**Background**

People who talk to an AI assistant at a desk mostly do it through a phone, which also brings its messages and games. We want a separate thing to talk to: a palm-sized AI voice companion in the character of a red dinosaur with yellow accents. It listens, sends speech over Wi-Fi to a server, speaks the answer and shows a face. Buyers are teenagers and adults, who keep it on a desk or carry it on a lanyard.

**Goals**

- Three hours of conversation on one charge.
- A square colour face, lit over at least 25 mm each way.
- It hears its wake word from 1 m, even while it speaks, and is understood at 1 m.
- It holds a voice stream 10 m from a 2.4 GHz router, through one inner wall.
- Talk, volume up, volume down and power each have a key that can be found by touch and answers to 1.6 N. Talk and volume must work with one finger while the companion stands on the desk.
- A worn-out battery can be replaced with a screwdriver.

**Constraints**

- At most 75 mm wide, 50 mm deep and 70 mm high over everything that sticks out, and at most 75 g.
- Loads without damage: a 50 N upward tug on the lanyard, a 50 N thumb on the face, 20 N on any key, and a fall from a 0.75 m desk onto a wooden floor.
- The lanyard is a 2 mm cord.
- It charges from an ordinary USB-C cable at 5 V. The plug's grip may measure up to 12.35 x 6.5 mm.
- Dry rooms, 5 to 35 °C.
- 30,000 a year, at a works cost of at most 15 euros each, without tooling.

---

### What the brief fixes first

Three things compete for the depth: a lit face, three hours of energy and a speaker loud enough for 1 m. The loads are short and come by hand: 50 N up on the lanyard, 50 N on the face, 20 N on a key. In a fall, cell and speaker (20 g together) are the heavy masses. At an assumed 500 g shock they push with 0.020 x 500 x 9.81 = 98 N.

**Face.** A 1.3 inch square panel lights only 23 mm. A 1.54 inch, 240 x 240 panel lights 27.7 mm and meets the 25 mm.

**Energy.** I budget a mean of 0.75 W. A 700 mAh cell holds 0.7 x 3.7 = 2.6 Wh, which is 3.5 hours. A second such cell would add 6 mm and 15 g, to 52.1 mm and 79 g, and break both limits.

### Stacking 33 mm of body

| Choice | Taken | Alternative | Why it loses |
|---|---|---|---|
| Cell and speaker | one behind the other | side by side | fits a 65 x 63 mm face, but the body thins to about 25 mm and its standing face to 17 mm deep, from 25 mm |
| Seam | 21.5 mm behind the front | mid-depth | its lip would cut into the microphone's hole |
| Key switches | side-acting, on the main board's edges | upright switches on boards of their own | more boards and leads, against the cost aim |
| Skin | textured ABS | silicone sleeve over a plain case | another mould and piece, against the cost aim |
| Speaker | boxed driver | bare driver | the case would have to be its sealed chamber, with leads passing through |

The body is 56 x 56 x 33 mm. From the front come the recessed window, lens, display, main board, cell, tray floor, speaker and rear wall. The deep front shell holds every side opening, so the rear shell needs no slides in its mould.

Cell and radio lie 3.3 mm apart. In a fall on the face the tray's middle may give an estimated 1.1 mm, film and foam take 0.6 mm and an aged pouch swells by some 0.6 mm: 2.3 mm in all. With a gap of 1.3 mm the radio could dent the cell and start a fire. The last 1 mm covers a softer tray and the USB socket, which stands 0.2 mm nearer to the cell.

### Pressing the face without touching the display

The lens is 1.5 mm polycarbonate, 34.4 mm square, on a ledge with a 28.4 mm opening. Under 50 N in the middle it sags 0.0116 F a²/D = 0.0116 x 50 x 28.4²/750 = 0.62 mm. Ledge and tape keep it 1.1 mm off the display. A 1 mm lens would sag 2.1 mm and hit the glass.

The ledge belongs to a screen frame that stands on the main board. The four case screws clamp the board's corners between the front shell's bosses and the rear shell's posts.

### Four keys, one shape

Each key is a loose cap, trapped by a flange, that pushes a switch. The switch's steel dome gives the 1.6 N and returns the key.

- Travel is 0.2 mm of play and 0.4 mm of stroke.
- The stem starts 0.8 mm from the board's edge and is still 0.4 mm clear when the switch bottoms.
- At 20 N the stem bears on 0.6 x 2 mm of plunger: 17 MPa, against about 42 MPa at yield for ABS.

The top keys lie 4 mm behind the standing face's front edge, so a downward push doesn't tip the body.

### A lanyard loop at the seam

The loop stands on the front shell's rim, with its hole running front to rear, so the mould forms it without a slide. An upward 50 N bends the 1.9 mm crown over the 3.5 mm hole: (50 x 3.5/8)/(2.3 x 1.9²/6) = 16 MPa, or about 18 with its draft and rounded edges. The rim alone would bend up there, so two ribs under the loop hook 2.5 mm past the seam, beneath the rear shell's wall.

### Hearing, speaking and radio

The microphone sits under the top wall with a silicone boot to its own 1.1 mm hole. The speaker is sealed by foam to the rear wall, where 24 holes of 1.5 mm open 42 mm², 14 per cent of its 294 mm² diaphragm. Firing backwards costs some directness, but the screen needs the front.

The radio is a bought module, its antenna at the lower edge over a cut-out in the board.

### Pieces, materials, processes

At 30,000 a year moulds and cutting dies pay for themselves.

| Piece | Material | Process and what it asks |
|---|---|---|
| Front shell, with arms and loop | ABS | injection moulded; 2 mm walls, 1.5° draft, three slides |
| Rear shell | ABS | injection moulded, no slides |
| Crest | TPU, 95 Shore A | injection moulded, heat-staked; bends at a knock |
| Keys, 4 | ABS | injection moulded, one shape |
| Screen frame, cell tray | ABS | injection moulded; ribs near 1.1 mm |
| Lens, bezel | PC | die cut |
| Lens tape, cell insulator | PET | die cut |
| Cushion, gasket, cell pad and buffer | foam | die cut |
| Speaker cloth, microphone mesh | fabric | die cut |
| Microphone boot | silicone | compression moulded |
| Main and microphone boards | FR4 | etched and populated |

Bought: display, switches, radio module, connectors, speaker, cell with protection board, and screws. At its 1.1 A peak the cell's path of 0.39 ohm drops 0.43 V, so the firmware switches off when the cell rests at 3.5 V.

### A core that is wired on the bench

Screen frame, board and tray are joined by three 1.7 mm screws; the USB socket takes the fourth corner. The display's flex folds round the board's edge. The cell's leads lie behind a guard on the tray and the speaker's pair in a hook. No lead goes to the rear shell.

1. Push the keys into the front shell from inside.
2. Build and wire the core, then lower it in.
3. Slide the microphone board into its rails.
4. Stake the crest to the rear shell; add cloth and gasket.
5. Close with four 2 x 8 mm screws, each with 5.2 mm in its boss.

The spare is a whole tray with cell and speaker fitted, at the price of a speaker. A bare cell would have to be peeled off its foam tape, and a new one needs fresh tape, film and buffer. To change the tray, undo the four case screws, slide out the microphone board, lift the core, unplug the leads of cell and speaker and undo the tray's three screws.

### Check against the brief

Talk that falls short of 3 h in its test holds up release.

| Target | Verdict |
|---|---|
| 75 x 50 x 70 mm | met: 66 x 46 x 63 mm over arms, crest and loop |
| 75 g | met by estimate, 64 g; to be weighed |
| 3 h of talk | to be tested: 3.5 h at 0.75 W, but 2.8 h if the mean reaches 0.25 A, and the cut-off at 3.5 V leaves some charge unused; so the firmware must dim the face and let the radio doze between packets, to hold the budgeted 0.20 A |
| Lit face of 25 mm | met, 27.7 mm |
| Hearing and speech at 1 m | to be tested, the wake word also while it speaks, for which the firmware must cancel the speaker's echo |
| Wi-Fi at 10 m | to be tested |
| Keys found by touch, at 1.6 N | caps stand 2 mm proud; the switch alone takes 1.6 N, which leaves nothing for friction in the holes: force at the caps to be tested, and a lighter switch fitted if it is higher |
| One-finger use on the desk | met for talk and volume |
| 50 N up on the lanyard | about 18 MPa in the crown; the hooks' corners, estimated at 25 to 37 MPa, to be tested |
| 50 N on the face | the lens itself sags 0.62 mm of the 1.1 mm; ledge, frame and board give too, to be tested |
| 20 N on a key | 17 MPa on the stem; switch and solder to be tested |
| Fall from 0.75 m | to be tested |
| 2 mm cord | met, 3.5 x 4 mm hole |
| USB-C at 5 V | met: 12.8 x 6.9 mm opening for the grip; talk and charging together can ask for 1.3 A, too much for a 0.5 A port, so all current passes a charger that caps the intake at 0.5 A and takes the peaks from the cell, which fills more slowly during talk and, once empty, must charge a little before talk |
| Battery change by screwdriver | met: four case screws and three tray screws free the tray, and the spare is a whole tray with cell and speaker fitted, so nothing is peeled or taped |
| Dry rooms, 5 to 35 °C | dry rooms met; openings are not sealed against water. Such cells usually charge at 0 to 45 °C; how far the closed body warms the cell in a room of 35 °C is to be measured |
| 30,000 a year | met: every made piece is moulded, die-cut or an etched board |
| 15 euros | not costed; parts, moulding and assembly must be added up before release; one key shape, switches on the main board and a bare ABS skin serve it |

Weak spots, none of them agreed with the buyer yet:

- A 50 N pull on the loop's crown toward the face gives 50 x 4.2/4.0 = about 52 MPa in its legs, beyond yield. The brief names only an upward tug; unless the buyer rules out a forward one, the legs must get thicker, which coarsens the loop.
- The antenna has about 3 mm to the display and 7 mm to the cell, well short of the 15 mm that such modules ask for. If it doesn't hold the stream at 10 m, a module with an outside antenna must replace it.
- A finger on volume up may cover the microphone, 7.5 mm away; if speech is lost in a trial, the hole must move away from the key.
- The power key pushes the body sideways, so it needs a finger on the opposite side.
- The standing face has 0.5° of draft either side of the seam, so it can rock slightly; thin glued feet at its front and rear edges, not in the model yet, would steady it.

design.py (build123d, millimetres) builds the pieces and their assembly, and ends with product, the parts list, where each made piece names the folder of its shop programs. Its other words: bodies: what moves as one, the first standing still; joins: how the copies of a body hold; joints: a tree, each at 0 in the pose drawn; stops: copies that meet at the end of a range; followers: pushed along until they touch; cables: drawn only; order: each copy with the way it comes from, and how far; show: about six seconds of the product at work; in_place: wound, tied or threaded where it sits; yearly: how many are made in a year; spec: the ratings, loads, sizes and flows of such a product; drives: what moves each axis. Part 1 of 2:

FILE: design.py
"""Palm-sized AI voice companion in the shape of a red dinosaur.

The shells and all that lies parallel to the screen are built in the face frame: X to the right, Y up,
Z toward the user, the origin in the middle of the seam.

Screen frame, main board and cell tray are screwed into one core, which is wired on the bench and lowered into the
front shell. The rear shell carries no leads; its four screws clamp the board's corners.
"""
import functools
import math

from build123d import *


# Body
SIDE = 56
CORNER = 11.5
FRONT = 21.5  # seam to front face
REAR = 11.5  # seam to rear face; leaves 3.3 mm between cell and radio
EDGE = 4  # rounding of the front and rear edges
DRAFT = 1.5  # of the textured skin
WALL = 2
RIB = 1.1
RIB_DRAFT = 0.5
LIP, LIP_H, REBATE_H = 0.95, 1, 1.2
LEAD_IN = 0.3  # on lips, pockets, pegs and pilot holes
ROOT_R = 0.4  # at the foot of bosses and ribs
SOLE_W = 32  # the polished standing face, which has the least draft
SEAM_GAP = 0.1  # round the lip and the tongues
FRONT_FLOOR, REAR_FLOOR = FRONT - WALL, WALL - REAR

# Window
WINDOW, WINDOW_R = 31.4, 0.8
RECESS = 2.5
RECESS_SLOPE = 20
RECESS_ROUND = 2.8
SEAT = FRONT - RECESS

# Lanyard loop
LOOP_BASE, LOOP_H, LOOP_R, LOOP_T = 10, 6.5, 3.4, 2.3
LOOP_HOLE_W, LOOP_HOLE_H, LOOP_HOLE_Y = 3.5, 4, 2.6
LOOP_ROUND, LOOP_BLEND = 0.5, 0.6
LOOP_SEAT = 14  # lip and rebate stop for this width, so that the wall under the loop is whole
LOOP_RIB_X, LOOP_HOOK = 4.7, 2.5  # a rib under each foot reaches past the seam, under the rear shell's wall

# Arms; the seam jogs forward to meet them. The right arm mirrors the left
ARM_BACK = 5.3
ARM_OUTLINE = [(26.5, 3), (29.6, 0.6), (32.1, -2.8), (33, -6.6), (31.6, -10.9), (26.5, -12.8)]
ARM_CROWN, ARM_T, ARM_DOME_R = (25, -5.6), 3, 26  # where its domed front is thickest
ARM_ROUND, ARM_BLEND = 0.7, 1.2
JOG_TOP, JOG_BOTTOM, JOG_FLARE, JOG_R = 3.5, -14.3, 0.6, 1

# Crest, as (behind the seam, above the middle, radius): corners of its outline from the loop to the tail
CREST_T, CREST_ROUND = 2.2, 0.8
CREST_SPIKES = [(13.3, 36.9, 2.6), (16, 26, 0.8), (28.3, 24.7, 2.4)]
CREST_TAIL = [(16, 15, 1), (25, 8, 2.3), (15, 3, 1), (22.5, -2.5, 2), (14, -7.5, 1), (20, -12.5, 1.8)]
CREST_START = (2.4, 26.8)  # under the shell's skin
CREST_END = (13.2, -19)  # the tail's blunt end
SADDLE_W, SADDLE_R = 4, 2.5  # the ridge on which the crest rounds the rear edge
TABS = [(17.5, 9), (-15.5, 5)]  # above the middle, width
TAB_T, TAB_PLAY = 1.8, 0.1
STAKE_RIM, STAKE_H = 1, 1.2

# Keys
KEY_W, KEY_D, KEY_R, KEY_ROUND = 6, 4.8, 1.1, 0.5
KEY_TOP = 29.7  # from the middle of the body
KEY_PITCH = 10.2
KEY_Z = 13.5
SIDE_KEY_Y = 3.3
KEY_GAP, KEY_WALL, KEY_RIM, KEY_DRAFT = 0.15, 1, 0.5, 1
KEY_FLANGE = 25.35  # its upper face
STEM_T, STEM_LEAD_IN = 2, 0.4
STEM_PAD, STEM_RELIEF = 0.8, 0.4  # the flat that works the switch, and how far the stem is set back beside it, over the board's edge
STEM_LEG, STEM_LEG_T, STEM_GAP = 3, 1.8, 0.1  # the leg that slides on the main board's bare face, between two guides
GUIDE_END, GUIDE_H, GUIDE_LEAD_IN = 21.8, 2.6, 0.5  # the guides stand out from the screen frame
KEY_PLAY = 0.2
KEY_TRAVEL = 0.4  # the longest stroke at which a switch closes and bottoms

# Screen, from the front: bezel, lens, tape, the frame's ledge, 1.54 inch 240 x 240 display with its driver to the right, cushion
BEZEL_OPEN, BEZEL_R, BEZEL_T = 28.4, 0.5, 0.2
LENS, LENS_T, LENS_R, TAPE_T = 34.4, 1.5, 2, 0.1
SHELF_T, SEAT_GAP = 1, 0.05  # the ledge between lens and display; from the bezel to the shell
LCD_W, LCD_LEDGE, LCD_GLASS_T, LCD_LIGHT_T = 31.5, 2.2, 0.9, 1.1
POCKET_GAP, FRAME_WALL, FRAME_R = 0.15, 1.2, 2.6
FRAME_LIFT, FRAME_FOOT = 0.3, (4, 1.8)  # the frame bears on the board only beside the screws
FRAME_FEET = [(sx * 15, sy * 17.2) for sx in (-1, 1) for sy in (-1, 1)]
FRAME_BOSS_H = 4.6
CUSHION, CUSHION_WEB = 30, 4
CUSHION_T, CUSHION_SET = 1, 0.65  # free and squeezed
FLEX_W, FLEX_T, FLEX_BEND = 6.5, 0.2, 21.4
FRAME_W = LENS + 2 * (POCKET_GAP + RIB)
FRAME_RIGHT = LCD_W / 2 + LCD_LEDGE + POCKET_GAP + FRAME_WALL
LENS_FACE = SEAT - SEAT_GAP - BEZEL_T
SHELF = LENS_FACE - LENS_T - TAPE_T
LCD_FACE = SHELF - SHELF_T
LCD_BACK = LCD_FACE - LCD_GLASS_T - LCD_LIGHT_T

# Main board, parts toward the rear
BOARD_EDGE, BOARD_PORT, BOARD_LOBE = 22.8, 24.2, 25  # its edges: at keys and plugs, at the charging port, at the tray's screws
BOARD_LOBE_Y, BOARD_CORNER_R, BOARD_R = 10.5, 5, 1
BOARD_T = 1.2
FLEX_NOTCH_X, FLEX_NOTCH_W = 19.8, 7.5
ANTENNA_END, ANTENNA_NOTCH_W = 24, 25  # the board is cut away under the antenna and beside it
BOARD_FACE = LCD_BACK - CUSHION_SET
BOARD_BACK = BOARD_FACE - BOARD_T
# Two pegs each locate the board in the front shell, and the screen frame and the tray on the board.
SHELL_PEGS, FRAME_PEGS, TRAY_PEGS = ([(x, y), (-x, -y)] for x, y in ((-15.3, 20.3), (-20.1, 13.5), (16, 16.7)))
PEG, PEG_HOLE, PEG_H, PEG_POST = 1.4, 1.6, 1.8, 2.4

# Parts on the main board
SWITCH_W, SWITCH_D, SWITCH_H = 4.7, 3.5, 1.65  # EVQPUC side-acting tactile switch
PLUNGER_W, PLUNGER_T, PLUNGER_OUT = 2.6, 0.9, 1
SWITCH_PEG, SWITCH_PEG_HOLE, SWITCH_PEG_PITCH = 0.65, 0.75, 2.75  # its two bosses
PLUNGER_TIP = BOARD_EDGE + KEY_TRAVEL
SWITCH_ROW = PLUNGER_TIP - PLUNGER_OUT - SWITCH_D / 2
RADIO_W, RADIO_L, RADIO_T, RADIO_H, ANTENNA = 18, 25.5, 0.8, 3.1, 6  # ESP32-S3-WROOM-1
USB_W, USB_H, USB_L = 8.94, 3.26, 7.35  # USB Type-C receptacle
USB_LEGS = [(x, side * 4.32) for x in (-3.1, 1.08) for side in (-1, 1)]  # soldered through the board
USB_LEG_W, USB_LEG_T, USB_LEG_L = 0.8, 0.3, 0.95
USB_MOUTH, USB_Y = 25.4, 10
PORT_W, PORT_H, PORT_R = 12.8, 6.9, 1.5  # clears the USB Type-C plug's 12.35 x 6.5 grip
PORT_FLOOR, PORT_WALL, PORT_SLOT, PORT_RAMP = 25.5, 1, 9.3, 0.6
USB_Z = BOARD_BACK - USB_H / 2
# sockets: width, depth, height, origin to mouth, width over the ears
FLEX_SOCKET = (10.1, 4.4, 2, 3.75, 11.4)  # TE 1-1734839-2
CELL_SOCKET = (8.25, 6.1, 2, 3.3, 9.4)  # Molex Pico-Lock 504050-0391
SPEAKER_SOCKET = (4, 4.25, 2.9, 2.6, 4)  # JST SM02B-SRSS-TB
MIC_SOCKET = (7, 4.25, 2.9, 2.6, 7)  # JST SM05B-SRSS-TB
SOCKET_WALL, PLUG_IN, PLUG_OUT = 0.5, 3, 1.5
# reference: X and Y in the face frame, and the way that its plunger, mouth or antenna points, from +X
SITES = {
    "SW1": (-KEY_PITCH, SWITCH_ROW, 90), "SW2": (0, SWITCH_ROW, 90), "SW3": (KEY_PITCH, SWITCH_ROW, 90),
    "SW4": (-SWITCH_ROW, SIDE_KEY_Y, 180),
    "U1": (0, RADIO_L / 2 - ANTENNA_END, -90),
    "J1": (USB_MOUTH - USB_L / 2, USB_Y, 0),
    "J2": (-16, -6.1, 180), "J3": (17, -9.2, 0), "J4": (5, 10, 90), "J5": (12.7, 0, 0),
}

# Microphone, under the top wall toward the right corner, away from the finger on the talk key
MIC_X, MIC_Z, MIC_HOLE = 12.6, 6.4, 1.1
MIC_LEFT, MIC_RIGHT, MIC_BOARD_L, MIC_BOARD_T = 5.6, 16.9, 10, 0.8  # its board
MIC_PORT_IN = 1.8  # from the board's leading edge
MIC_BOARD_Y = 24.7  # its bare face, toward the wall
MIC_WIRE_PITCH, MIC_WIRE_IN = 1.27, 1.8
RAIL_LIP, RAIL_T, RAIL_GAP, RAIL_END, RAIL_END_PLAY = 0.6, 1, 0.2, 1.6, 0.3
BOOT_W, BOOT_L, BOOT_T, BOOT_BEAD, BOOT_H = 7.2, 4.4, 0.6, 3.2, 1.3  # the bead is squeezed by a fifth
BOOT_PEG, BOOT_BARB, BOOT_BARB_H, BOOT_PEG_X, BOOT_PEG_IN = 1, 1.3, 1, 2.7, 1.4
BOOT_TAIL, BOOT_TAIL_L = 0.8, 3  # by which each barb is pulled through its hole
MESH, CLOTH_T = 3.4, 0.1
MIC_STOP = MIC_Z + MIC_PORT_IN

# Screws and bosses
CASE_PITCH = 40
CASE_SCREW = (2, 8, 3.8, 1.65)  # thread, length, head across, head high
CASE_BOSS, CASE_PILOT, CASE_CLEAR, CASE_BORE, CASE_POST = 4.2, 1.6, 2.2, 4.3, 6.3
CASE_SEAT_T, CASE_PILOT_SINK, CASE_LEAD_IN = 1.6, 0.3, 0.6
SMALL_SCREW = (1.7, 6, 3.2, 1.4)
SMALL_BOSS, SMALL_PILOT, SMALL_CLEAR = 3.5, 1.35, 1.9
CASE_SCREWS = [(sx * CASE_PITCH / 2, sy * CASE_PITCH / 2) for sx in (-1, 1) for sy in (-1, 1)]

# Speaker
SPEAKER_W, SPEAKER_H, SPEAKER_T, SPEAKER_R = 30, 20, 7, 2
SPEAKER_RIM, SPEAKER_SINK = 3, 1
SPEAKER_WIRE_Y, SPEAKER_WIRE_Z, WIRE_NOTCH, WIRE_NOTCH_H = 5, 2.3, 16, 1.6
GRILLE_HOLE, GRILLE_PITCH, GRILLE_X = 1.5, 3, 7
GASKET_T, GASKET_SET, GASKET_WEB, GASKET_OVER = 1.5, 1, 3, 0.4  # free, squeezed, wide, beyond the speaker
SPEAKER_FACE = REAR_FLOOR + CLOTH_T + GASKET_SET

# Cell 603040 and its tray
CELL_T, CELL_W, CELL_L, CELL_BOARD = 6, 30, 41.5, 4.5
CELL_GAP, PAD_T, PAD_W, PAD_L, FILM_T, BUFFER_T = 0.3, 0.3, 28, 34, 0.1, 0.5
TRAY_T, TRAY_WALL, TRAY_FENCE_H, TRAY_RIB_H, TRAY_BACK_GAP = 1, 1.2, 2.8, 4, 0.2
TRAY_SIDE_H, TRAY_LEG_X, TRAY_END_L, TRAY_LEAD_GAP = 7.7, 16, 22, 17
TRAY_SCREW_X, TRAY_SCREW_Y, TRAY_FOOT_T, TRAY_FOOT_RIM = 23, 13.5, 1.2, 1.9
TRAY_SCREWS = [(sx * TRAY_SCREW_X, sy * TRAY_SCREW_Y) for sx, sy in ((-1, 1), (-1, -1), (1, -1))]  # the USB socket has the fourth corner
CHANNEL, HOOK_T, HOOK_L, HOOK_SLOT, GUARD_H = 23.5, 1, 4, 1, 6.7  # where leads run along the tray's ends, and what holds them there
TRAY_Z = SPEAKER_FACE + SPEAKER_T
TRAY_H = BOARD_BACK - TRAY_Z
CELL_Z = TRAY_Z + TRAY_T + PAD_T
POCKET_H = TRAY_Z - TRAY_RIB_H - TRAY_BACK_GAP - REAR_FLOOR

UP = (Align.CENTER, Align.CENTER, Align.MIN)
DOWN = (Align.CENTER, Align.CENTER, Align.MAX)


def slope(degrees):
    return math.tan(math.radians(degrees))


def inner_wall(z):
    """How far the inside of the wall lies from the middle, z from the seam."""
    return SIDE / 2 - WALL - abs(z) * slope(DRAFT)


def posts(places, d, root, tip, mode=Mode.ADD):
    """Drafted bosses or cored holes along Z, d across at the tip and wider at the root."""
    wide = d / 2 + abs(tip - root) * slope(RIB_DRAFT)
    with Locations(*[(x, y, min(root, tip)) for x, y in places]):
        Cone(*((wide, d / 2) if root < tip else (d / 2, wide)), abs(tip - root), align=UP, mode=mode)


def pilots(places, d, mouth, floor):
    """Cored holes for thread-forming screws, d across at their middle, each with a lead-in."""
    posts(places, d - abs(floor - mouth) * slope(RIB_DRAFT), mouth, floor, Mode.SUBTRACT)
    with Locations(*[Location((x, y, mouth), (180 * (floor < mouth), 0, 0)) for x, y in places]):
        Cone(d / 2 + LEAD_IN, d / 2 - LEAD_IN, 2 * LEAD_IN, align=UP, mode=Mode.SUBTRACT)


def pegs(part, places, root, tip):
    """Locating pegs for the main board's holes, each with a lead-in."""
    posts(places, PEG, root, tip)
    chamfer([edge for edge in faces_at(part, tip).edges().filter_by(GeomType.CIRCLE) if edge.radius < PEG], LEAD_IN)


def round_corners(sketch, corners):
    for x, y, radius in corners:
        fillet(sketch.vertices().sort_by_distance((x, y, 0))[0], radius)


# ---------------------------------------------------------------- shells

@functools.cache
def tub(inset, depth):
    """The skin from the seam to one face, or the room that lies inset inside it."""
    with BuildPart() as part:
        with BuildSketch(Plane.XY if depth > 0 else Plane.YX):
            RectangleRounded(SIDE - 2 * inset, SIDE - 2 * inset, CORNER - inset)
        extrude(amount=abs(depth) - inset, taper=DRAFT)
        fillet(part.faces().sort_by(Axis.Z)[-1 if depth > 0 else 0].edges(), EDGE - inset)
    return part.part


def sole(depth):
    """The standing face from the seam to one edge."""
    end = depth - math.copysign(EDGE, depth)
    with BuildPart() as part:
        with BuildSketch(Plane.YZ):
            low = abs(end) * slope(RIB_DRAFT) - SIDE / 2
            corners = [(-SIDE / 2, 0), (1 - SIDE / 2, 0), (1 - SIDE / 2, end + math.copysign(1.5, depth)), (low, end)]
            Polygon(*(corners if depth > 0 else corners[::-1]), align=None)
        extrude(amount=SOLE_W / 2, both=True)
    return part.part


def faces_at(part, z):
    return part.faces().filter_by(Plane.XY).filter_by(lambda f: abs(f.center().Z - z) < 1e-3)


def feet(shell, z):
    """Where bosses and ribs stand on a shell's floor."""
    return [edge for wire in faces_at(shell, z).sort_by(SortBy.AREA)[-1].inner_wires() for edge in wire.edges()]


@functools.cache
def jog(gap=0):
    """The seam's step toward both arms, as a bar across the body."""
    top, bottom, reach = JOG_TOP - gap, JOG_BOTTOM + gap, 3 * JOG_R
    corners = [(top + JOG_FLARE, 0), (top, ARM_BACK - gap), (bottom, ARM_BACK - gap), (bottom - JOG_FLARE, 0)]
    with BuildPart() as part:
        with BuildSketch(Plane.YZ) as step:
            Polygon((bottom - reach, 0), (bottom - reach, -1), (top + reach, -1), (top + reach, 0), *corners, align=None)
            round_corners(step, [(y, z, JOG_R) for y, z in corners])
        extrude(amount=SIDE, both=True)
    return part.part


@functools.cache
def arm():
    """A drop-shaped flipper, flat behind, that swells toward its root."""
    with BuildPart() as part:
        with BuildSketch(Plane.XY.offset(ARM_BACK)):
            with BuildLine():
                Spline(*ARM_OUTLINE)
                Line(ARM_OUTLINE[-1], ARM_OUTLINE[0])
            make_face()
        extrude(amount=2 * ARM_T, dir=(0, 0, 1))
        with Locations(Location((*ARM_CROWN, ARM_BACK + ARM_T - ARM_DOME_R), (90, 0, 0))):
            Sphere(ARM_DOME_R, mode=Mode.INTERSECT)
        fillet(part.edges().filter_by(lambda e: e.center().Z > ARM_BACK + 1 and e.center().X > SIDE / 2), ARM_ROUND)
    return part.part


@functools.cache
def loop():
    """Two leaning flanks and a round crown, with the lanyard hole."""
    base, centre = SIDE / 2, SIDE / 2 + LOOP_H - LOOP_R
    lean = math.atan2(LOOP_BASE / 2, centre - base) - math.asin(LOOP_R / math.hypot(LOOP_BASE / 2, centre - base))
    foot = LOOP_BASE / 2 + math.tan(lean)
    with BuildPart() as part:
        with BuildSketch() as outline:
            Polygon((-foot, base - 1), (foot, base - 1), (0, base + LOOP_BASE / 2 / math.tan(lean)), align=None)
            fillet(outline.vertices().sort_by(Axis.Y)[-1], LOOP_R)
            with Locations((0, base + LOOP_HOLE_Y)):
                SlotOverall(LOOP_HOLE_H, LOOP_HOLE_W, rotation=90, mode=Mode.SUBTRACT)
        extrude(amount=LOOP_T)
        draft(part.faces().filter_by(Plane.XY, reverse=True), Plane.XY, DRAFT)
        fillet(part.faces().sort_by(Axis.Z)[-1].edges().filter_by(lambda e: e.center().Y > base), LOOP_ROUND)
    return part.part


@functools.cache
def window():
    with BuildPart() as part:
        with BuildSketch(Plane.XY.offset(FRONT)):
            flare = RECESS * slope(RECESS_SLOPE)
            RectangleRounded(WINDOW + 2 * flare, WINDOW + 2 * flare, WINDOW_R + flare)
        extrude(amount=RECESS, dir=(0, 0, -1), taper=RECESS_SLOPE)
    return part.part


def side_core(plane, outline, start):
    """A drafted punch through the wall, outward along the plane's normal from start."""
    length = SIDE / 2 + 1 - start
    with BuildPart() as part:
        with BuildSketch(plane.offset(start)):
            add(outline)
        with BuildSketch(plane.offset(start + length)):
            add(outline)
            offset(amount=length * slope(KEY_DRAFT))
        loft()
    return part.part


# Z points out of the body along each key
KEY_PLANES = [Plane((x, 0, KEY_Z), (1, 0, 0), (0, 1, 0)) for x in (-KEY_PITCH, 0, KEY_PITCH)] + [Plane((0, SIDE_KEY_Y, KEY_Z), (0, 1, 0), (-1, 0, 0))]
MIC_PLANE = Plane((MIC_X, 0, MIC_Z), (1, 0, 0), (0, 1, 0))
PORT_PLANE = Plane((0, USB_Y, USB_Z), (0, 1, 0), (1, 0, 0))


@functools.cache
def wall_openings():
    """Three top keys, the side key, the microphone's hole and the charging port."""
    with BuildSketch() as key:
        RectangleRounded(KEY_W + 2 * KEY_GAP, KEY_D + 2 * KEY_GAP, KEY_R + KEY_GAP)
    with BuildSketch() as mic:
        Circle(MIC_HOLE / 2)
    with BuildSketch() as port:
        RectangleRounded(PORT_W, PORT_H, PORT_R)
    return [*(side_core(plane, key.sketch, KEY_FLANGE) for plane in KEY_PLANES), side_core(MIC_PLANE, mic.sketch, KEY_FLANGE), side_core(PORT_PLANE, port.sketch, PORT_FLOOR)]


@functools.cache
def front_fittings():
    """All that stands inside the front shell."""
    root = FRONT_FLOOR + 0.5
    rib_foot, rail_lip = BOARD_EDGE + RAIL_GAP, MIC_BOARD_Y - MIC_BOARD_T
    with BuildPart() as part:
        # rails for the microphone board, either side of the right key; the left one is a lip on the loop's rib
        with BuildSketch(Plane.XY.offset(root)):
            for left, right in ((LOOP_RIB_X, MIC_LEFT + RAIL_LIP + 0.1), (MIC_RIGHT - RAIL_LIP - 0.1, MIC_RIGHT + RAIL_GAP + RAIL_T + 0.1)):
                with Locations((left, rib_foot)):
                    Rectangle(right - left, 2 * WALL + 1, align=(Align.MIN, Align.MIN))
        extrude(amount=root - RAIL_END, dir=(0, 0, -1), taper=RIB_DRAFT)
        with BuildSketch(Plane.YZ.offset(MIC_LEFT - RAIL_GAP)):
            Polygon((rail_lip - LEAD_IN, RAIL_END), (SIDE / 2 + 1, RAIL_END), (SIDE / 2 + 1, MIC_STOP), (rail_lip, MIC_STOP), (rail_lip, RAIL_END + 2 * LEAD_IN), align=None)
        extrude(amount=MIC_RIGHT - MIC_LEFT + 2 * RAIL_GAP, mode=Mode.SUBTRACT)
        # ribs under the loop's feet
        with BuildSketch(Plane.XY.offset(root)):
            with Locations((-LOOP_RIB_X, rib_foot), (LOOP_RIB_X, rib_foot)):
                Rectangle(RIB + 0.3, 2 * WALL + 1, align=(Align.CENTER, Align.MIN))
        extrude(amount=root + LOOP_HOOK, dir=(0, 0, -1), taper=RIB_DRAFT)
        # floor of the charging port, slotted for the socket's nose
        port_end = USB_Z - PORT_H / 2 - PORT_WALL
        with BuildSketch(Plane.XY.offset(root)):
            with Locations((PORT_FLOOR - PORT_WALL - 0.1, USB_Y)):
                Rectangle(2 * WALL, PORT_W + 2 * PORT_WALL + 0.3, align=(Align.MIN, Align.CENTER))
        extrude(amount=root - port_end, dir=(0, 0, -1), taper=RIB_DRAFT)
        with BuildSketch(Plane.YZ.offset(PORT_FLOOR)):
            with Locations((USB_Y, BOARD_BACK + 0.2)):
                Trapezoid(PORT_SLOT + 0.4, BOARD_BACK - port_end + 1, 88.5, align=(Align.CENTER, Align.MAX))
        extrude(amount=-WALL, mode=Mode.SUBTRACT)
        with BuildSketch(Plane.XZ.offset(-USB_Y)):  # a ramp leads the nose and the tray's tongue in
            Polygon((PORT_FLOOR, port_end), (inner_wall(port_end), port_end), (PORT_FLOOR, port_end + PORT_RAMP), align=None)
        extrude(amount=PORT_SLOT / 2, both=True, mode=Mode.SUBTRACT)
        # the window's lip, which overlaps the bezel
        with BuildSketch(Plane.XY.offset(SEAT)):
            RectangleRounded(LENS, LENS, FRAME_R)
        extrude(amount=root - SEAT)
        # corner bosses, each tied to the wall, and pegs for the main board
        with BuildSketch(Plane.XY.offset(root)):
            with PolarLocations(CASE_PITCH / math.sqrt(2), 4, 45):
                Rectangle(CASE_POST, RIB + 0.1, align=(Align.MIN, Align.CENTER))
        extrude(amount=root - BOARD_FACE, dir=(0, 0, -1), taper=RIB_DRAFT)
        posts(CASE_SCREWS, CASE_BOSS, root, BOARD_FACE)
        posts(SHELL_PEGS, PEG_POST, root, BOARD_FACE)
        pegs(part, SHELL_PEGS, BOARD_FACE, BOARD_FACE - PEG_H)
        add(tub(WALL / 2, FRONT) + tub(WALL + SEAM_GAP, -REAR), mode=Mode.INTERSECT)
        chamfer(faces_at(part, -LOOP_HOOK).edges().filter_by(Axis.X), 2 * LEAD_IN)
    return part.part


@functools.cache
def rebate():
    """The step inside the front rim that takes the rear shell's lip."""
    inset = WALL - LIP - SEAM_GAP
    with BuildPart() as part:
        with BuildSketch():
            RectangleRounded(SIDE - 2 * inset, SIDE - 2 * inset, CORNER - inset)
        extrude(amount=REBATE_H, taper=DRAFT)
        with BuildSketch(Plane.XY.offset(REBATE_H)):  # lead-in for the core and the microphone's boot
            RectangleRounded(SIDE - 2 * (WALL - LEAD_IN), SIDE - 2 * (WALL - LEAD_IN), CORNER - WALL + LEAD_IN)
        extrude(amount=3 * LEAD_IN, taper=30)
        Box(LOOP_SEAT, SIDE, 4 * REBATE_H, align=(Align.CENTER, Align.MIN, Align.CENTER), mode=Mode.SUBTRACT)
    return part.part


@functools.cache
def make_front_shell():
    with BuildPart() as shell:
        add(tub(0, FRONT))
        add([arm(), arm().mirror(Plane.YZ), loop(), sole(FRONT)])
        arm_roots = shell.edges().filter_by(lambda e: ARM_BACK + 0.1 < e.center().Z < ARM_BACK + ARM_T and abs(abs(e.center().X) - inner_wall(e.center().Z) - WALL) < 0.01 and JOG_BOTTOM < e.center().Y < JOG_TOP)
        fillet(arm_roots, ARM_BLEND)
        loop_roots = shell.edges().filter_by(lambda e: 0.1 < e.center().Z < LOOP_T + 0.1 and abs(e.center().Y - inner_wall(e.center().Z) - WALL) < 0.01 and abs(e.center().X) < LOOP_BASE)
        fillet(loop_roots, LOOP_BLEND)
        add([tub(WALL, FRONT), rebate(), jog()], mode=Mode.SUBTRACT)
        add(front_fittings())
        fillet(feet(shell, FRONT_FLOOR), ROOT_R)
        pilots(CASE_SCREWS, CASE_PILOT, BOARD_FACE, FRONT_FLOOR + CASE_PILOT_SINK)
        add(window(), mode=Mode.SUBTRACT)
        fillet(shell.faces().sort_by(Axis.Z)[-1].inner_wires()[0].edges(), RECESS_ROUND)
        add(wall_openings(), mode=Mode.SUBTRACT)
    return shell.part


def saddle_outline():
    """The shell's back as the crest lies on it: X behind the seam, Y up."""
    corner = (REAR, SIDE / 2 - REAR * slope(DRAFT))
    with BuildSketch() as outline:
        Polygon((0, CREST_END[1] - 1), (REAR, CREST_END[1] - 1), corner, (0, SIDE / 2), align=None)
        round_corners(outline, [(*corner, SADDLE_R)])
    return outline.sketch


CREST_PLANE = Plane((0, 0, 0), (0, 0, -1), (1, 0, 0))


@functools.cache
def screw_wells():
    """Counterbores and clearance holes of the case screws, from the rear."""
    with BuildPart() as part:
        posts(CASE_SCREWS, CASE_BORE, -REAR, BOARD_BACK - CASE_SEAT_T)
        posts(CASE_SCREWS, CASE_CLEAR, BOARD_BACK - CASE_SEAT_T, BOARD_BACK)
    return part.part


@functools.cache
def make_rear_shell():
    root = REAR_FLOOR - 0.5
    gap = GASKET_OVER + POCKET_GAP
    pocket_w, pocket_h = SPEAKER_W + 2 * gap, SPEAKER_H + 2 * gap
    with BuildPart() as tongues:  # they fill the seam's jogs behind the arms
        add(tub(0, FRONT))
        add(jog(SEAM_GAP), mode=Mode.INTERSECT)
    with BuildPart() as lip:
        with BuildSketch():
            RectangleRounded(SIDE - 2 * (WALL - LIP), SIDE - 2 * (WALL - LIP), CORNER - WALL + LIP)
        extrude(amount=LIP_H, taper=DRAFT)
        chamfer(faces_at(lip, LIP_H).edges(), LEAD_IN)
        Box(LOOP_SEAT + 4 * SEAM_GAP, SIDE, 4 * LIP_H, align=(Align.CENTER, Align.MIN, Align.CENTER), mode=Mode.SUBTRACT)
    with BuildPart() as shell:
        add(tub(0, -REAR))
        with BuildSketch(CREST_PLANE):
            add(saddle_outline())
        extrude(amount=SADDLE_W / 2, both=True)
        add([tongues.part, lip.part, sole(-REAR)])
        add(tub(WALL, -REAR), mode=Mode.SUBTRACT)
        with BuildSketch(Plane.XY.offset(ARM_BACK)):
            flare = ARM_BACK * slope(RIB_DRAFT)
            RectangleRounded(SIDE - 2 * (WALL - flare), SIDE - 2 * (WALL - flare), CORNER - WALL + flare)
        extrude(amount=ARM_BACK, dir=(0, 0, -1), taper=RIB_DRAFT, mode=Mode.SUBTRACT)
        # pocket for cloth, gasket and speaker, cut down along the side of the leads; its rim backs the tray's ribs
        with BuildSketch(Plane.XY.offset(REAR_FLOOR)):
            RectangleRounded(pocket_w + 2 * RIB + 0.1, pocket_h + 2 * RIB + 0.1, SPEAKER_R + gap + RIB)
        extrude(amount=POCKET_H, taper=RIB_DRAFT)
        with BuildSketch(Plane.XY.offset(REAR_FLOOR + POCKET_H)):
            RectangleRounded(pocket_w + 0.1, pocket_h + 0.1, SPEAKER_R + gap)
        extrude(amount=POCKET_H, dir=(0, 0, -1), taper=RIB_DRAFT, mode=Mode.SUBTRACT)
        chamfer(faces_at(shell, REAR_FLOOR + POCKET_H)[0].inner_wires()[0].edges(), LEAD_IN)
        with Locations((pocket_w / 2, 0, REAR_FLOOR + POCKET_H)):
            Box(3 * RIB, WIRE_NOTCH, WIRE_NOTCH_H, align=DOWN, mode=Mode.SUBTRACT)
        # rib that keeps the microphone board in its rails
        with BuildSketch(Plane.XY.offset(root)):
            with Locations(((MIC_LEFT + MIC_RIGHT) / 2, MIC_BOARD_Y - MIC_BOARD_T - 0.3)):
                Rectangle(RIB + 0.1, WALL + 1, align=(Align.CENTER, Align.MIN))
        extrude(amount=MIC_STOP - MIC_BOARD_L - RAIL_END_PLAY - root, taper=RIB_DRAFT)
        # posts of the case screws, which clamp the main board on the front shell's bosses
        posts(CASE_SCREWS, CASE_POST, root, BOARD_BACK)
        chamfer(faces_at(shell, BOARD_BACK).edges(), CASE_LEAD_IN)
        add(screw_wells(), mode=Mode.SUBTRACT)
        fillet(feet(shell, REAR_FLOOR), ROOT_R)
        # sound holes either side of the crest, and slots for its tabs
        grille = [(side * GRILLE_X + i * GRILLE_PITCH, (j - 1.5) * GRILLE_PITCH) for side in (-1, 1) for i in (-1, 0, 1) for j in range(4)]
        posts(grille, GRILLE_HOLE, -REAR, REAR_FLOOR, Mode.SUBTRACT)
        for y, width in TABS:
            with Locations((0, y, -REAR)):
                Box(TAB_T + 2 * TAB_PLAY, width + 2 * TAB_PLAY, WALL, align=UP, mode=Mode.SUBTRACT)
    return shell.part


# ---------------------------------------------------------------- crest and keys

@functools.cache
def make_crest(staked=True):
    """X behind the seam, Y up. It is soft, and bends aside at a knock. Its tabs are heat-staked inside the rear wall."""
    corners = CREST_SPIKES + CREST_TAIL
    with BuildPart() as crest:
        with BuildSketch() as outline:
            Polygon((CREST_START[0], CREST_END[1]), CREST_END, *[c[:2] for c in reversed(corners)], CREST_START, align=None)
            round_corners(outline, corners)
        extrude(amount=CREST_T / 2, both=True)
        fillet(crest.edges().filter_by(Axis.Z, reverse=True), CREST_ROUND)
        extrude(saddle_outline(), amount=CREST_T, both=True, mode=Mode.SUBTRACT)
        for y, width in TABS:
            head = (STAKE_H, width + 2 * STAKE_RIM, TAB_T + 2 * STAKE_RIM)
            spare = 0 if staked else math.prod(head) / (width * TAB_T)
            with Locations((REAR, y, 0)):
                Box(WALL + spare, width, TAB_T, align=(Align.MAX, Align.CENTER, Align.CENTER))
            if staked:
                with Locations((REAR - WALL, y, 0)):
                    Box(*head, align=(Align.MAX, Align.CENTER, Align.CENTER))
    return crest.part


KEY_FLANGE_Z = KEY_FLANGE - PLUNGER_TIP  # above the stem's end


@functools.cache
def make_key():
    """The stem's end lies on z = 0: toward the rear, at +Y, it works the switch, and beside that it is relieved for the board's edge. All four keys are alike."""
    top, under = KEY_TOP - PLUNGER_TIP, KEY_FLANGE_Z - KEY_WALL
    hollow = (KEY_W - STEM_T) / 2 - KEY_WALL
    nose, leg = KEY_D / 2 + KEY_RIM, KEY_Z - BOARD_FACE - STEM_GAP
    heel = nose - STEM_LEAD_IN - STEM_PAD
    with BuildPart() as key:
        with BuildSketch(Plane.XY.offset(KEY_FLANGE_Z)):
            RectangleRounded(KEY_W, KEY_D, KEY_R)
        extrude(amount=top - KEY_FLANGE_Z, taper=KEY_DRAFT)
        fillet(key.edges().group_by(Axis.Z)[-1], KEY_ROUND)
        with BuildSketch(Plane.XY.offset(under)):  # flange
            RectangleRounded(KEY_W + 2 * KEY_RIM, KEY_D + 2 * KEY_RIM, KEY_R)
        extrude(amount=KEY_WALL)
        with BuildSketch(Plane.XY.offset(under)):  # cored either side of the stem
            with GridLocations(hollow + STEM_T, 0, 2, 1):
                RectangleRounded(hollow, KEY_D - 2 * KEY_WALL, 0.3)
        extrude(amount=top - under - 1.2 * KEY_WALL, taper=KEY_DRAFT, mode=Mode.SUBTRACT)
        with BuildSketch(Plane.YZ):  # stem and leg, with lead-ins for the switch and the guides
            Polygon((leg, STEM_RELIEF), (heel - STEM_RELIEF, STEM_RELIEF), (heel, 0), (nose - STEM_LEAD_IN, 0), (nose, STEM_LEAD_IN),
                    (nose, under), (leg - STEM_LEG_T, under), (leg - STEM_LEG_T, -STEM_LEG), (leg, -STEM_LEG), align=None)
        extrude(amount=STEM_T / 2, both=True)
        chamfer(key.edges().filter_by(Axis.Z).filter_by(lambda e: e.center().Z < 0 and abs(e.center().Y - leg) < 1e-3), STEM_LEAD_IN)
    return key.part


# ---------------------------------------------------------------- screen

@functools.cache
def screen_pocket():
    """Room for display and flex behind the frame's ledge."""
    depth = LCD_FACE - BOARD_FACE - FRAME_LIFT
    with BuildPart() as part:
        with BuildSketch(Plane.XY.offset(FRAME_LIFT)):
            with Locations((LCD_LEDGE / 2, 0)):
                RectangleRounded(LCD_W + LCD_LEDGE + 2 * POCKET_GAP, LCD_W + 2 * POCKET_GAP, 2 * POCKET_GAP)
        extrude(amount=depth, taper=RIB_DRAFT)
        with BuildSketch(Plane.XY.offset(FRAME_LIFT)):
            with Locations((LCD_LEDGE / 2, 0)):
                gap = POCKET_GAP + LEAD_IN
                RectangleRounded(LCD_W + LCD_LEDGE + 2 * gap, LCD_W + 2 * gap, POCKET_GAP + gap)
        extrude(amount=2 * LEAD_IN, taper=35)
        with Locations((FRAME_RIGHT, 0, FRAME_LIFT)):
            Box(4 * FRAME_WALL, FLEX_NOTCH_W, depth - 0.4, align=UP)
    return part.part


@functools.cache
def make_screen_frame():
    """Its feet stand on the main board, z = 0. The lens lies on its ledge from the front, the display under it from behind."""
    top, shelf = LENS_FACE - BOARD_FACE, SHELF - BOARD_FACE
    guide_in = STEM_T / 2 + STEM_GAP
    with BuildPart() as frame:
        with BuildSketch(Plane.XY.offset(FRAME_LIFT)):
            with Locations((FRAME_RIGHT, 0)):
                RectangleRounded(FRAME_RIGHT + FRAME_W / 2, FRAME_W, FRAME_R, align=(Align.MAX, Align.CENTER))
        extrude(amount=top - FRAME_LIFT, taper=RIB_DRAFT)
        # ribbed ears with the bosses of the tray's screws
        for width, height in ((SMALL_BOSS - 0.5, FRAME_WALL), (RIB, FRAME_BOSS_H - 1)):
            with BuildSketch():
                for x, y in TRAY_SCREWS:
                    with Locations(Location((x, y), 180 * (x > 0))):
                        Rectangle(TRAY_SCREW_X - (FRAME_RIGHT if x > 0 else FRAME_W / 2) + 2 * LEAD_IN, width, align=(Align.MIN, Align.CENTER))
            extrude(amount=height)
        with Locations(*TRAY_SCREWS):
            Cone(SMALL_BOSS / 2, SMALL_BOSS / 2 - FRAME_BOSS_H * slope(RIB_DRAFT), FRAME_BOSS_H, align=UP)
        pilots(TRAY_SCREWS, SMALL_PILOT, 0, FRAME_BOSS_H)
        pegs(frame, FRAME_PEGS, 0, -PEG_H)
        with Locations(*FRAME_FEET):
            Box(*FRAME_FOOT, FRAME_LIFT, align=UP)
        # two guides for the leg of each key
        for plane in KEY_PLANES:
            with BuildSketch(Plane(plane.origin - (0, 0, KEY_Z), plane.x_dir, plane.z_dir).offset(GUIDE_END)):
                Polygon((guide_in, -FRAME_LIFT), (guide_in, GUIDE_LEAD_IN - GUIDE_H), (guide_in + GUIDE_LEAD_IN, -GUIDE_H), (guide_in + RIB, -GUIDE_H), (guide_in + RIB, -FRAME_LIFT), align=None)
                mirror(about=Plane.YZ)
            extrude(amount=FRAME_W / 2 - RIB - GUIDE_END)
        add(screen_pocket(), mode=Mode.SUBTRACT)
        with BuildSketch(Plane.XY.offset(top)):
            RectangleRounded(LENS + 2 * POCKET_GAP, LENS + 2 * POCKET_GAP, LENS_R + POCKET_GAP)
        extrude(amount=top - shelf, dir=(0, 0, -1), taper=RIB_DRAFT, mode=Mode.SUBTRACT)
        chamfer(faces_at(frame, top)[0].inner_wires()[0].edges(), LEAD_IN)
        with BuildSketch(Plane.XY.offset(shelf)):
            RectangleRounded(BEZEL_OPEN, BEZEL_OPEN, BEZEL_R)
        extrude(amount=-SHELF_T, mode=Mode.SUBTRACT)
    return frame.part


def flat(width, height, radius, thickness, web=0, window_radius=None):
    """A piece cut from sheet, with a window if it has a web."""
    with BuildPart() as part:
        with BuildSketch():
            RectangleRounded(width, height, radius)
            if web:
                RectangleRounded(width - 2 * web, height - 2 * web, window_radius or radius, mode=Mode.SUBTRACT)
        extrude(amount=thickness)
    return part.part


def make_screen_bezel():
    """The matt black border inside the window."""
    return flat(LENS, LENS, LENS_R, BEZEL_T, (LENS - BEZEL_OPEN) / 2, BEZEL_R)


def make_lens():
    return flat(LENS, LENS, LENS_R, LENS_T)


def make_lens_tape():
    return flat(LENS, LENS, LENS_R, TAPE_T, (LENS - BEZEL_OPEN) / 2, BEZEL_R)


def make_display_cushion():
    return flat(CUSHION, CUSHION, 1, CUSHION_T, CUSHION_WEB)


def make_display_glass():
    """Its face lies on z = 0."""
    with BuildPart() as glass:
        Box(LCD_W, LCD_W, LCD_GLASS_T, align=DOWN)
        with Locations((LCD_W / 2, 0, -LCD_GLASS_T)):
            Box(LCD_LEDGE, LCD_W, LCD_GLASS_T / 2, align=(Align.MIN, Align.CENTER, Align.MIN))
    return glass.part


def make_display_backlight():
    with BuildPart() as light:
        with Locations((LCD_LEDGE / 2, 0, -LCD_GLASS_T)):
            Box(LCD_W + LCD_LEDGE, LCD_W, LCD_LIGHT_T, align=DOWN)
    return light.part


def make_display_flex():
    """From the driver ledge, round the notch in the board, into its socket."""
    start, end = LCD_W / 2 + LCD_LEDGE, SITES["J5"][0] + FLEX_SOCKET[3] - PLUG_IN
    high, low = -LCD_GLASS_T + FLEX_T, BOARD_BACK - FLEX_SOCKET[2] / 2 - LCD_FACE
    radius = (high - low) / 2
    with BuildPart() as flex:
        with BuildSketch(Plane.XZ):
            with Locations((FLEX_BEND - radius, low + radius)):
                Circle(radius + FLEX_T / 2)
                Circle(radius - FLEX_T / 2, mode=Mode.SUBTRACT)
                Rectangle(3 * radius, 3 * radius, align=(Align.MAX, Align.CENTER), mode=Mode.SUBTRACT)
            for x, z in ((start, high), (end, low)):
                with Locations((x, z)):
                    Rectangle(FLEX_BEND - radius - x, FLEX_T, align=(Align.MIN, Align.CENTER))
        extrude(amount=FLEX_W / 2, both=True)
    return flex.part


# ---------------------------------------------------------------- boards and their parts

def from_behind(places):
    """Places in the face frame, as they lie on the main board's part side."""
    return [(-x, y) for x, y in places]


def main_board_outline():
    edge, lobe, step, flex, notch = BOARD_EDGE, BOARD_LOBE, BOARD_LOBE_Y, FLEX_NOTCH_W / 2, ANTENNA_NOTCH_W / 2
    right = [(lobe, -edge), (lobe, -step), (edge, -step), (edge, -flex), (FLEX_NOTCH_X, -flex), (FLEX_NOTCH_X, flex), (BOARD_PORT, flex), (BOARD_PORT, edge)]
    left = [(-lobe, edge), (-lobe, step), (-edge, step), (-edge, -step), (-lobe, -step), (-lobe, -edge)]
    bottom = [(-notch, -edge), (-notch, ANTENNA - ANTENNA_END), (notch, ANTENNA - ANTENNA_END), (notch, -edge)]
    corners = from_behind(right + left + bottom)[::-1]
    with BuildSketch() as outline:
        Polygon(*corners, align=None)
        round_corners(outline, [(x, y, BOARD_CORNER_R if abs(x) > edge == abs(y) else BOARD_R) for x, y in corners])
        for places, d in ((CASE_SCREWS, CASE_CLEAR), (TRAY_SCREWS, SMALL_CLEAR), (SHELL_PEGS + FRAME_PEGS + TRAY_PEGS, PEG_HOLE)):
            with Locations(*from_behind(places)):
                Circle(d / 2, mode=Mode.SUBTRACT)
    return outline.sketch


def on_board(reference):
    x, y, way = SITES[reference]
    return Location((-x, y, 0), 180 - way)


def make_main_board():
    with BuildPart() as board:
        with BuildSketch():
            add(main_board_outline())
            with Locations(*[on_board(f"SW{k}") for k in (1, 2, 3, 4)]), GridLocations(SWITCH_PEG_PITCH, 0, 2, 1):
                Circle(SWITCH_PEG_HOLE / 2, mode=Mode.SUBTRACT)
            with Locations(on_board("J1")), Locations(*USB_LEGS):
                SlotOverall(USB_LEG_W + 2 * USB_LEG_T, 2 * USB_LEG_T, mode=Mode.SUBTRACT)
        extrude(amount=BOARD_T)
    return board.part


MIC_WIRES = [((k - 2) * MIC_WIRE_PITCH, MIC_PORT_IN - MIC_BOARD_L + MIC_WIRE_IN) for k in range(5)]
BOOT_PEGS = [(side * BOOT_PEG_X, -BOOT_PEG_IN) for side in (-1, 1)]


def mic_board_outline():
    """The sound port lies at the origin, the leading edge at +Y."""
    with BuildSketch() as outline:
        with Locations((MIC_LEFT - MIC_X, MIC_PORT_IN)):
            RectangleRounded(MIC_RIGHT - MIC_LEFT, MIC_BOARD_L, 0.6, align=(Align.MIN, Align.MAX))
        with Locations(*BOOT_PEGS):
            Circle(BOOT_PEG / 2, mode=Mode.SUBTRACT)
    return outline.sketch


def make_mic_board():
    with BuildPart() as board:
        extrude(mic_board_outline(), amount=MIC_BOARD_T)
        Hole(0.25)
    return board.part


def make_mic_boot():
    """Lies on the mesh, z = 0, with two barbed pegs that are pulled through the board by their tails; its bead seals on the wall."""
    with BuildPart() as boot:
        with BuildSketch():
            with Locations((0, MIC_PORT_IN - 0.1 - BOOT_L / 2)):
                RectangleRounded(BOOT_W, BOOT_L, 0.8)
        extrude(amount=-BOOT_T)
        Cylinder(BOOT_BEAD / 2, BOOT_H, align=DOWN)
        fillet(boot.edges().group_by(Axis.Z)[0], 0.3)
        with Locations(*BOOT_PEGS):
            Cylinder(BOOT_PEG / 2, CLOTH_T + MIC_BOARD_T, align=UP)
            with Locations((0, 0, CLOTH_T + MIC_BOARD_T)):
                Cone(BOOT_BARB / 2, BOOT_TAIL / 2, BOOT_BARB_H, align=UP)
                Cylinder(BOOT_TAIL / 2, BOOT_BARB_H + BOOT_TAIL_L, align=UP)
        Hole(MIC_HOLE / 2)
    return boot.part


def make_mic_mesh():
    with BuildPart() as mesh:
        Cylinder(MESH / 2, CLOTH_T, align=UP)
    return mesh.part


# Parts stand on z = 0 and point to +X.

def make_switch_body():
    with BuildPart() as body:
        Box(SWITCH_D, SWITCH_W, SWITCH_H, align=UP)
        with GridLocations(1.7, 0, 2, 1):  # terminals
            Box(0.6, SWITCH_W + 1.7, 0.15, align=UP)
        with GridLocations(SWITCH_PEG_PITCH, 0, 2, 1):
            Cylinder(SWITCH_PEG / 2, 0.5, align=DOWN)
        with Locations((SWITCH_D / 2, 0, SWITCH_H / 2)):
            Box(2 * (1 + KEY_TRAVEL), PLUNGER_W + 0.1, PLUNGER_T + 0.1, mode=Mode.SUBTRACT)
    return body.part


def make_switch_plunger():
    with BuildPart() as plunger:
        with Locations((SWITCH_D / 2 - 1, 0, SWITCH_H / 2)):
            Box(1 + PLUNGER_OUT, PLUNGER_W, PLUNGER_T, align=(Align.MIN, Align.CENTER, Align.CENTER))
        chamfer(plunger.faces().sort_by(Axis.X)[-1].edges(), 0.15)
    return plunger.part


def make_radio_board():
    with BuildPart() as board:
        Box(RADIO_L, RADIO_W, RADIO_T, align=UP)
    return board.part


def make_radio_shield():
    with BuildPart() as shield:
        with BuildSketch(Plane.XY.offset(RADIO_T)):
            with Locations((-ANTENNA / 2 - 0.1, 0)):
                RectangleRounded(RADIO_L - ANTENNA - 1.9, RADIO_W - 2.2, 0.4)
        extrude(amount=RADIO_H - RADIO_T)
        chamfer(shield.edges().group_by(Axis.Z)[-1], 0.2)
    return shield.part


def make_usb_socket():
    with BuildPart() as socket:
        with BuildSketch(Plane.YZ):
            with Locations((0, USB_H / 2)):
                RectangleRounded(USB_W, USB_H, 1.3)
        extrude(amount=USB_L / 2, both=True)
        with Locations(*[(x, y, -USB_LEG_L) for x, y in USB_LEGS]):
            Box(USB_LEG_W, USB_LEG_T, USB_LEG_L + USB_H / 2, align=UP)
        with BuildSketch(Plane.YZ.offset(USB_L / 2)):  # USB Type-C: 8.34 x 2.56, 6.2 deep
            with Locations((0, USB_H / 2)):
                RectangleRounded(8.34, 2.56, 1.1)
        extrude(amount=-6.2, mode=Mode.SUBTRACT)
        with Locations((USB_L / 2 - 6.2, 0, USB_H / 2)):  # tongue
            Box(4.5, 6.7, 0.7, align=(Align.MIN, Align.CENTER, Align.CENTER))
    return socket.part


def plug_section(size):
    """What a plug and its socket share; the rib on one side keys it."""
    width, _, height, _, _ = size
    with BuildSketch() as section:
        with Locations((0, height / 2 - 0.1)):
            Rectangle(width - 2 * SOCKET_WALL, height - 2 * SOCKET_WALL - 0.2)
        with Locations((0, height - SOCKET_WALL - 0.2)):
            Rectangle(width / 3, 0.5)
    return section.sketch


def wire_socket(size, slot=None):
    width, depth, height, mouth, ears = size
    with BuildPart() as socket:
        with Locations((mouth - depth / 2, 0, 0)):
            Box(depth, width, height, align=UP)
            Box(depth / 2, ears, height / 2, align=UP)  # soldered down
        with BuildSketch(Plane.YZ.offset(mouth)):
            if slot:
                with Locations((0, height / 2)):
                    Rectangle(*slot)
            else:
                add(plug_section(size))
        extrude(amount=-PLUG_IN, mode=Mode.SUBTRACT)
    return socket.part


def wire_plug(size):
    width, _, height, mouth, _ = size
    with BuildPart() as plug:
        with BuildSketch(Plane.YZ.offset(mouth)):
            add(plug_section(size))
        extrude(amount=-PLUG_IN)
        with Locations((mouth - PLUG_IN / 2, 0, height / 2 - 0.1)):  # friction ribs
            Box(PLUG_IN - 1, width - 2 * SOCKET_WALL + 0.06, height / 2)
        with Locations((mouth + PLUG_OUT / 2, 0, height / 2)):  # grip
            Box(PLUG_OUT, width - 0.2, height - 0.6)
    return plug.part


def make_flex_socket():
    return wire_socket(FLEX_SOCKET, (FLEX_W, FLEX_T))


def make_cell_socket():
    return wire_socket(CELL_SOCKET)


def make_speaker_socket():
    return wire_socket(SPEAKER_SOCKET)


def make_mic_socket():
    return wire_socket(MIC_SOCKET)


def make_cell_plug():
    return wire_plug(CELL_SOCKET)


def make_speaker_plug():
    return wire_plug(SPEAKER_SOCKET)


def make_mic_plug():
    return wire_plug(MIC_SOCKET)


# ---------------------------------------------------------------- speaker, cell and screws

def make_speaker_cloth():
    return flat(SPEAKER_W + 2 * GASKET_OVER, SPEAKER_H + 2 * GASKET_OVER, SPEAKER_R + GASKET_OVER, CLOTH_T)


def make_speaker_gasket():
    return flat(SPEAKER_W + 2 * GASKET_OVER, SPEAKER_H + 2 * GASKET_OVER, SPEAKER_R + GASKET_OVER, GASKET_T, GASKET_WEB)


def make_speaker_box():
    """A driver in its own closed box; the sound leaves toward -Z from z = 0."""
    with BuildPart() as box:
        with BuildSketch():
            RectangleRounded(SPEAKER_W, SPEAKER_H, SPEAKER_R)
        extrude(amount=SPEAKER_T)
        chamfer(box.edges().group_by(Axis.Z)[-1], 0.3)
        with BuildSketch():
            SlotOverall(SPEAKER_W - 2 * SPEAKER_RIM, SPEAKER_H - 2 * SPEAKER_RIM)
        extrude(amount=SPEAKER_SINK, mode=Mode.SUBTRACT)
    return box.part


def make_speaker_diaphragm():
    with BuildPart() as diaphragm:
        with BuildSketch(Plane.XY.offset(SPEAKER_SINK)):
            SlotOverall(SPEAKER_W - 2 * SPEAKER_RIM, SPEAKER_H - 2 * SPEAKER_RIM)
        extrude(amount=-0.2)
        with BuildSketch(Plane.XY.offset(SPEAKER_SINK - 0.2)):
            SlotOverall(SPEAKER_W - 4 * SPEAKER_RIM, SPEAKER_H - 4 * SPEAKER_RIM)
        extrude(amount=0.3, dir=(0, 0, -1), taper=60)
    return diaphragm.part


def foot_corners():
    """The inner corner of each of the tray's feet, and the sides toward which the foot lies from there."""
    for x, y in TRAY_SCREWS:
        corner = (x - math.copysign(TRAY_FOOT_RIM, x), y - math.copysign(TRAY_FOOT_RIM, y))
        yield corner, tuple(Align.MIN if v > 0 else Align.MAX for v in corner)

@functools.cache
def driver_ways():
    """From the tray's back down to the seat of each screw."""
    depth = TRAY_H - TRAY_FOOT_T
    lean = depth * slope(RIB_DRAFT)
    with BuildPart() as part:
        with BuildSketch():
            for (x, y), align in foot_corners():
                with Locations((x - math.copysign(2 * lean, x), y - math.copysign(2 * lean, y))):
                    Rectangle(3 * TRAY_FOOT_RIM, CELL_W / 2 + CELL_GAP + 4 * lean + 0.05 - abs(y), align=align)
        extrude(amount=depth, taper=RIB_DRAFT)
    return part.part


@functools.cache
def make_cell_tray():
    """Its back lies on z = 0, with the speaker behind it. The cell lies between two deep side walls, whose ends stand on the main board."""
    bay_x, bay_y = CELL_L / 2 + CELL_GAP, CELL_W / 2 + CELL_GAP
    length, width = 2 * (bay_x + RIB), 2 * (bay_y + TRAY_WALL)
    pocket_w, pocket_h = SPEAKER_W + 2 * POCKET_GAP, SPEAKER_H + 2 * POCKET_GAP
    post, bay = (TRAY_END_L - TRAY_LEAD_GAP) / 2, (width - pocket_h) / 2 - 2 * RIB - 0.1
    hook_y = SITES["J3"][1] + HOOK_SLOT + 0.1
    with BuildPart() as tray:
        with BuildSketch():  # side walls, cut down between their legs to pass over the board's parts
            for y, right in ((bay_y, length / 2), (-bay_y - TRAY_WALL, BOARD_LOBE)):
                with Locations((-BOARD_LOBE, y)):
                    Rectangle(BOARD_LOBE + right, TRAY_WALL, align=(Align.MIN, Align.MIN))
        extrude(amount=TRAY_H, taper=RIB_DRAFT)
        with BuildSketch(Plane.XZ) as window:
            with Locations((0, TRAY_SIDE_H)):
                Trapezoid(2 * TRAY_LEG_X, TRAY_H, 90 - 2 * KEY_DRAFT, rotation=180, align=(Align.CENTER, Align.MAX))
            fillet(window.vertices().group_by(Axis.Y)[0], TRAY_WALL)
        extrude(amount=width, both=True, mode=Mode.SUBTRACT)
        with BuildSketch():  # floor
            Rectangle(length - 0.2, width - TRAY_WALL)
            with Locations((USB_MOUTH, USB_Y)):  # out to the tongue
                Rectangle(USB_MOUTH - bay_x + RIB, USB_W, align=(Align.MAX, Align.CENTER))
            with Locations((-BOARD_LOBE, 0)):  # out to the guard of the cell's leads
                Rectangle(BOARD_LOBE - bay_x + RIB, HOOK_L, align=(Align.MIN, Align.CENTER))
            with Locations((BOARD_LOBE, hook_y + HOOK_L / 3)):  # hook for the speaker's leads
                Rectangle(BOARD_LOBE - bay_x + RIB, HOOK_L, align=(Align.MAX, Align.MAX))
            with Locations((CHANNEL, hook_y)):
                Rectangle(HOOK_SLOT, HOOK_L, align=(Align.CENTER, Align.MAX), mode=Mode.SUBTRACT)
        extrude(amount=TRAY_T)
        with BuildSketch(Plane.XY.offset(TRAY_T)):  # a tongue shuts the port's slot behind the USB socket
            with Locations((USB_MOUTH, USB_Y)):
                Rectangle(RIB + 0.1, USB_W, align=(Align.MAX, Align.CENTER))
        extrude(amount=TRAY_H - USB_H - 0.2 - TRAY_T, taper=RIB_DRAFT)
        chamfer(faces_at(tray, TRAY_H - USB_H - 0.2).edges().sort_by(Axis.X)[1:], PORT_RAMP)
        with BuildSketch(Plane.XY.offset(TRAY_T)):  # guard
            with Locations((-BOARD_LOBE, 0)):
                Rectangle(HOOK_T, HOOK_L, align=(Align.MIN, Align.CENTER))
        extrude(amount=GUARD_H - TRAY_T, taper=RIB_DRAFT)
        with BuildSketch(Plane.XY.offset(TRAY_T)):  # end fences
            with Locations((length / 2 - 0.1, 0)):
                Rectangle(RIB - 0.1, TRAY_END_L, align=(Align.MAX, Align.CENTER))
            with Locations(*[(0.1 - length / 2, side * (TRAY_END_L - post) / 2) for side in (-1, 1)]):
                Rectangle(RIB - 0.1, post, align=(Align.MIN, Align.CENTER))
        extrude(amount=TRAY_FENCE_H, taper=RIB_DRAFT)
        chamfer(faces_at(tray, TRAY_T + TRAY_FENCE_H).edges(), LEAD_IN)
        add(driver_ways(), mode=Mode.SUBTRACT)
        with BuildSketch(Plane.XY.offset(TRAY_H)):  # feet
            for corner, align in foot_corners():
                with Locations(corner):
                    Rectangle(2 * TRAY_FOOT_RIM - 0.1, bay_y + TRAY_WALL / 2 - abs(corner[1]), align=align)
            with Locations(*TRAY_SCREWS):
                Circle(SMALL_CLEAR / 2, mode=Mode.SUBTRACT)
        extrude(amount=-TRAY_FOOT_T)
        posts(TRAY_PEGS, PEG_POST, 0, TRAY_H)
        pegs(tray, TRAY_PEGS, TRAY_H, TRAY_H + BOARD_T - 0.1)
        with BuildSketch():  # a frame of ribs round the speaker keeps the floor flat against the gasket
            RectangleRounded(pocket_w + 2 * RIB, width - 0.2, RIB + ROOT_R)
        extrude(amount=TRAY_RIB_H, dir=(0, 0, -1), taper=RIB_DRAFT)
        with BuildSketch(Plane.XY.offset(-TRAY_RIB_H)):
            RectangleRounded(pocket_w + 0.1, pocket_h + 0.1, SPEAKER_R)
            with GridLocations(0, pocket_h + 2 * RIB + bay, 1, 2):
                RectangleRounded(pocket_w, bay, ROOT_R)
        extrude(amount=TRAY_RIB_H, taper=RIB_DRAFT, mode=Mode.SUBTRACT)
        chamfer(faces_at(tray, -TRAY_RIB_H)[0].inner_wires().sort_by(SortBy.LENGTH)[-1].edges(), LEAD_IN)
    return tray.part


def make_cell_pad():
    return flat(PAD_L, PAD_W, 2, PAD_T)


def make_cell_insulator():
    return flat(CELL_L, CELL_W, 2, FILM_T)


def make_cell_buffer():
    """Foam between the cell and the board's parts."""
    return flat(CELL_L, CELL_W, 2, BUFFER_T)


def make_cell():
    with BuildPart() as cell:
        with Locations((CELL_BOARD / 2, 0, 0)):
            Box(CELL_L - CELL_BOARD, CELL_W, CELL_T, align=UP)
        fillet(cell.edges().filter_by(Axis.X), 0.3 * CELL_T)
        fillet(cell.faces().sort_by(Axis.X)[-1].edges(), 0.12 * CELL_T)
    return cell.part


def make_cell_protection():
    with BuildPart() as board:
        with Locations(((CELL_BOARD - CELL_L) / 2, 0, CELL_T / 2)):
            Box(CELL_BOARD, CELL_W - 1.5, 3.6)
        fillet(board.faces().sort_by(Axis.X)[0].edges(), 0.5)
    return board.part


def tapping_screw(d, length, head, high):
    with BuildPart() as screw:
        with BuildSketch(Plane.XZ):
            Polygon((0, -length), (0.1 * d, -length), (d / 2, 0.8 * d - length), (d / 2, 0), (head / 2, 0), (head / 2, 0.58 * high), (0.34 * head, high), (0, high), align=None)
        revolve(axis=Axis.Z)
        with BuildSketch(Plane.XY.offset(high)):  # cross recess
            Rectangle(0.55 * head, 0.2 * d)
            Rectangle(0.2 * d, 0.55 * head)
        extrude(amount=-0.6 * high, mode=Mode.SUBTRACT)
    return screw.part


def make_case_screw():
    return tapping_screw(*CASE_SCREW)


def make_small_screw():
    return tapping_screw(*SMALL_SCREW)


# ---------------------------------------------------------------- assembly

FACE = Location((0, 0, SIDE / 2), (90, 0, 0))
MIC_PLACE = Location(Plane((MIC_X, MIC_BOARD_Y, MIC_Z), (1, 0, 0), (0, -1, 0)))


def level(z, x=0, y=0):
    return FACE * Location((x, y, z))


def site(reference):
    x, y, way = SITES[reference]
    return level(BOARD_BACK, x, y) * Location((0, 0, 0), (0, 0, way)) * Location((0, 0, 0), (180, 0, 0))


def spot(x, y, z):
    """A point of the face frame, in the product's."""
    return [x, -z, y + SIDE / 2]
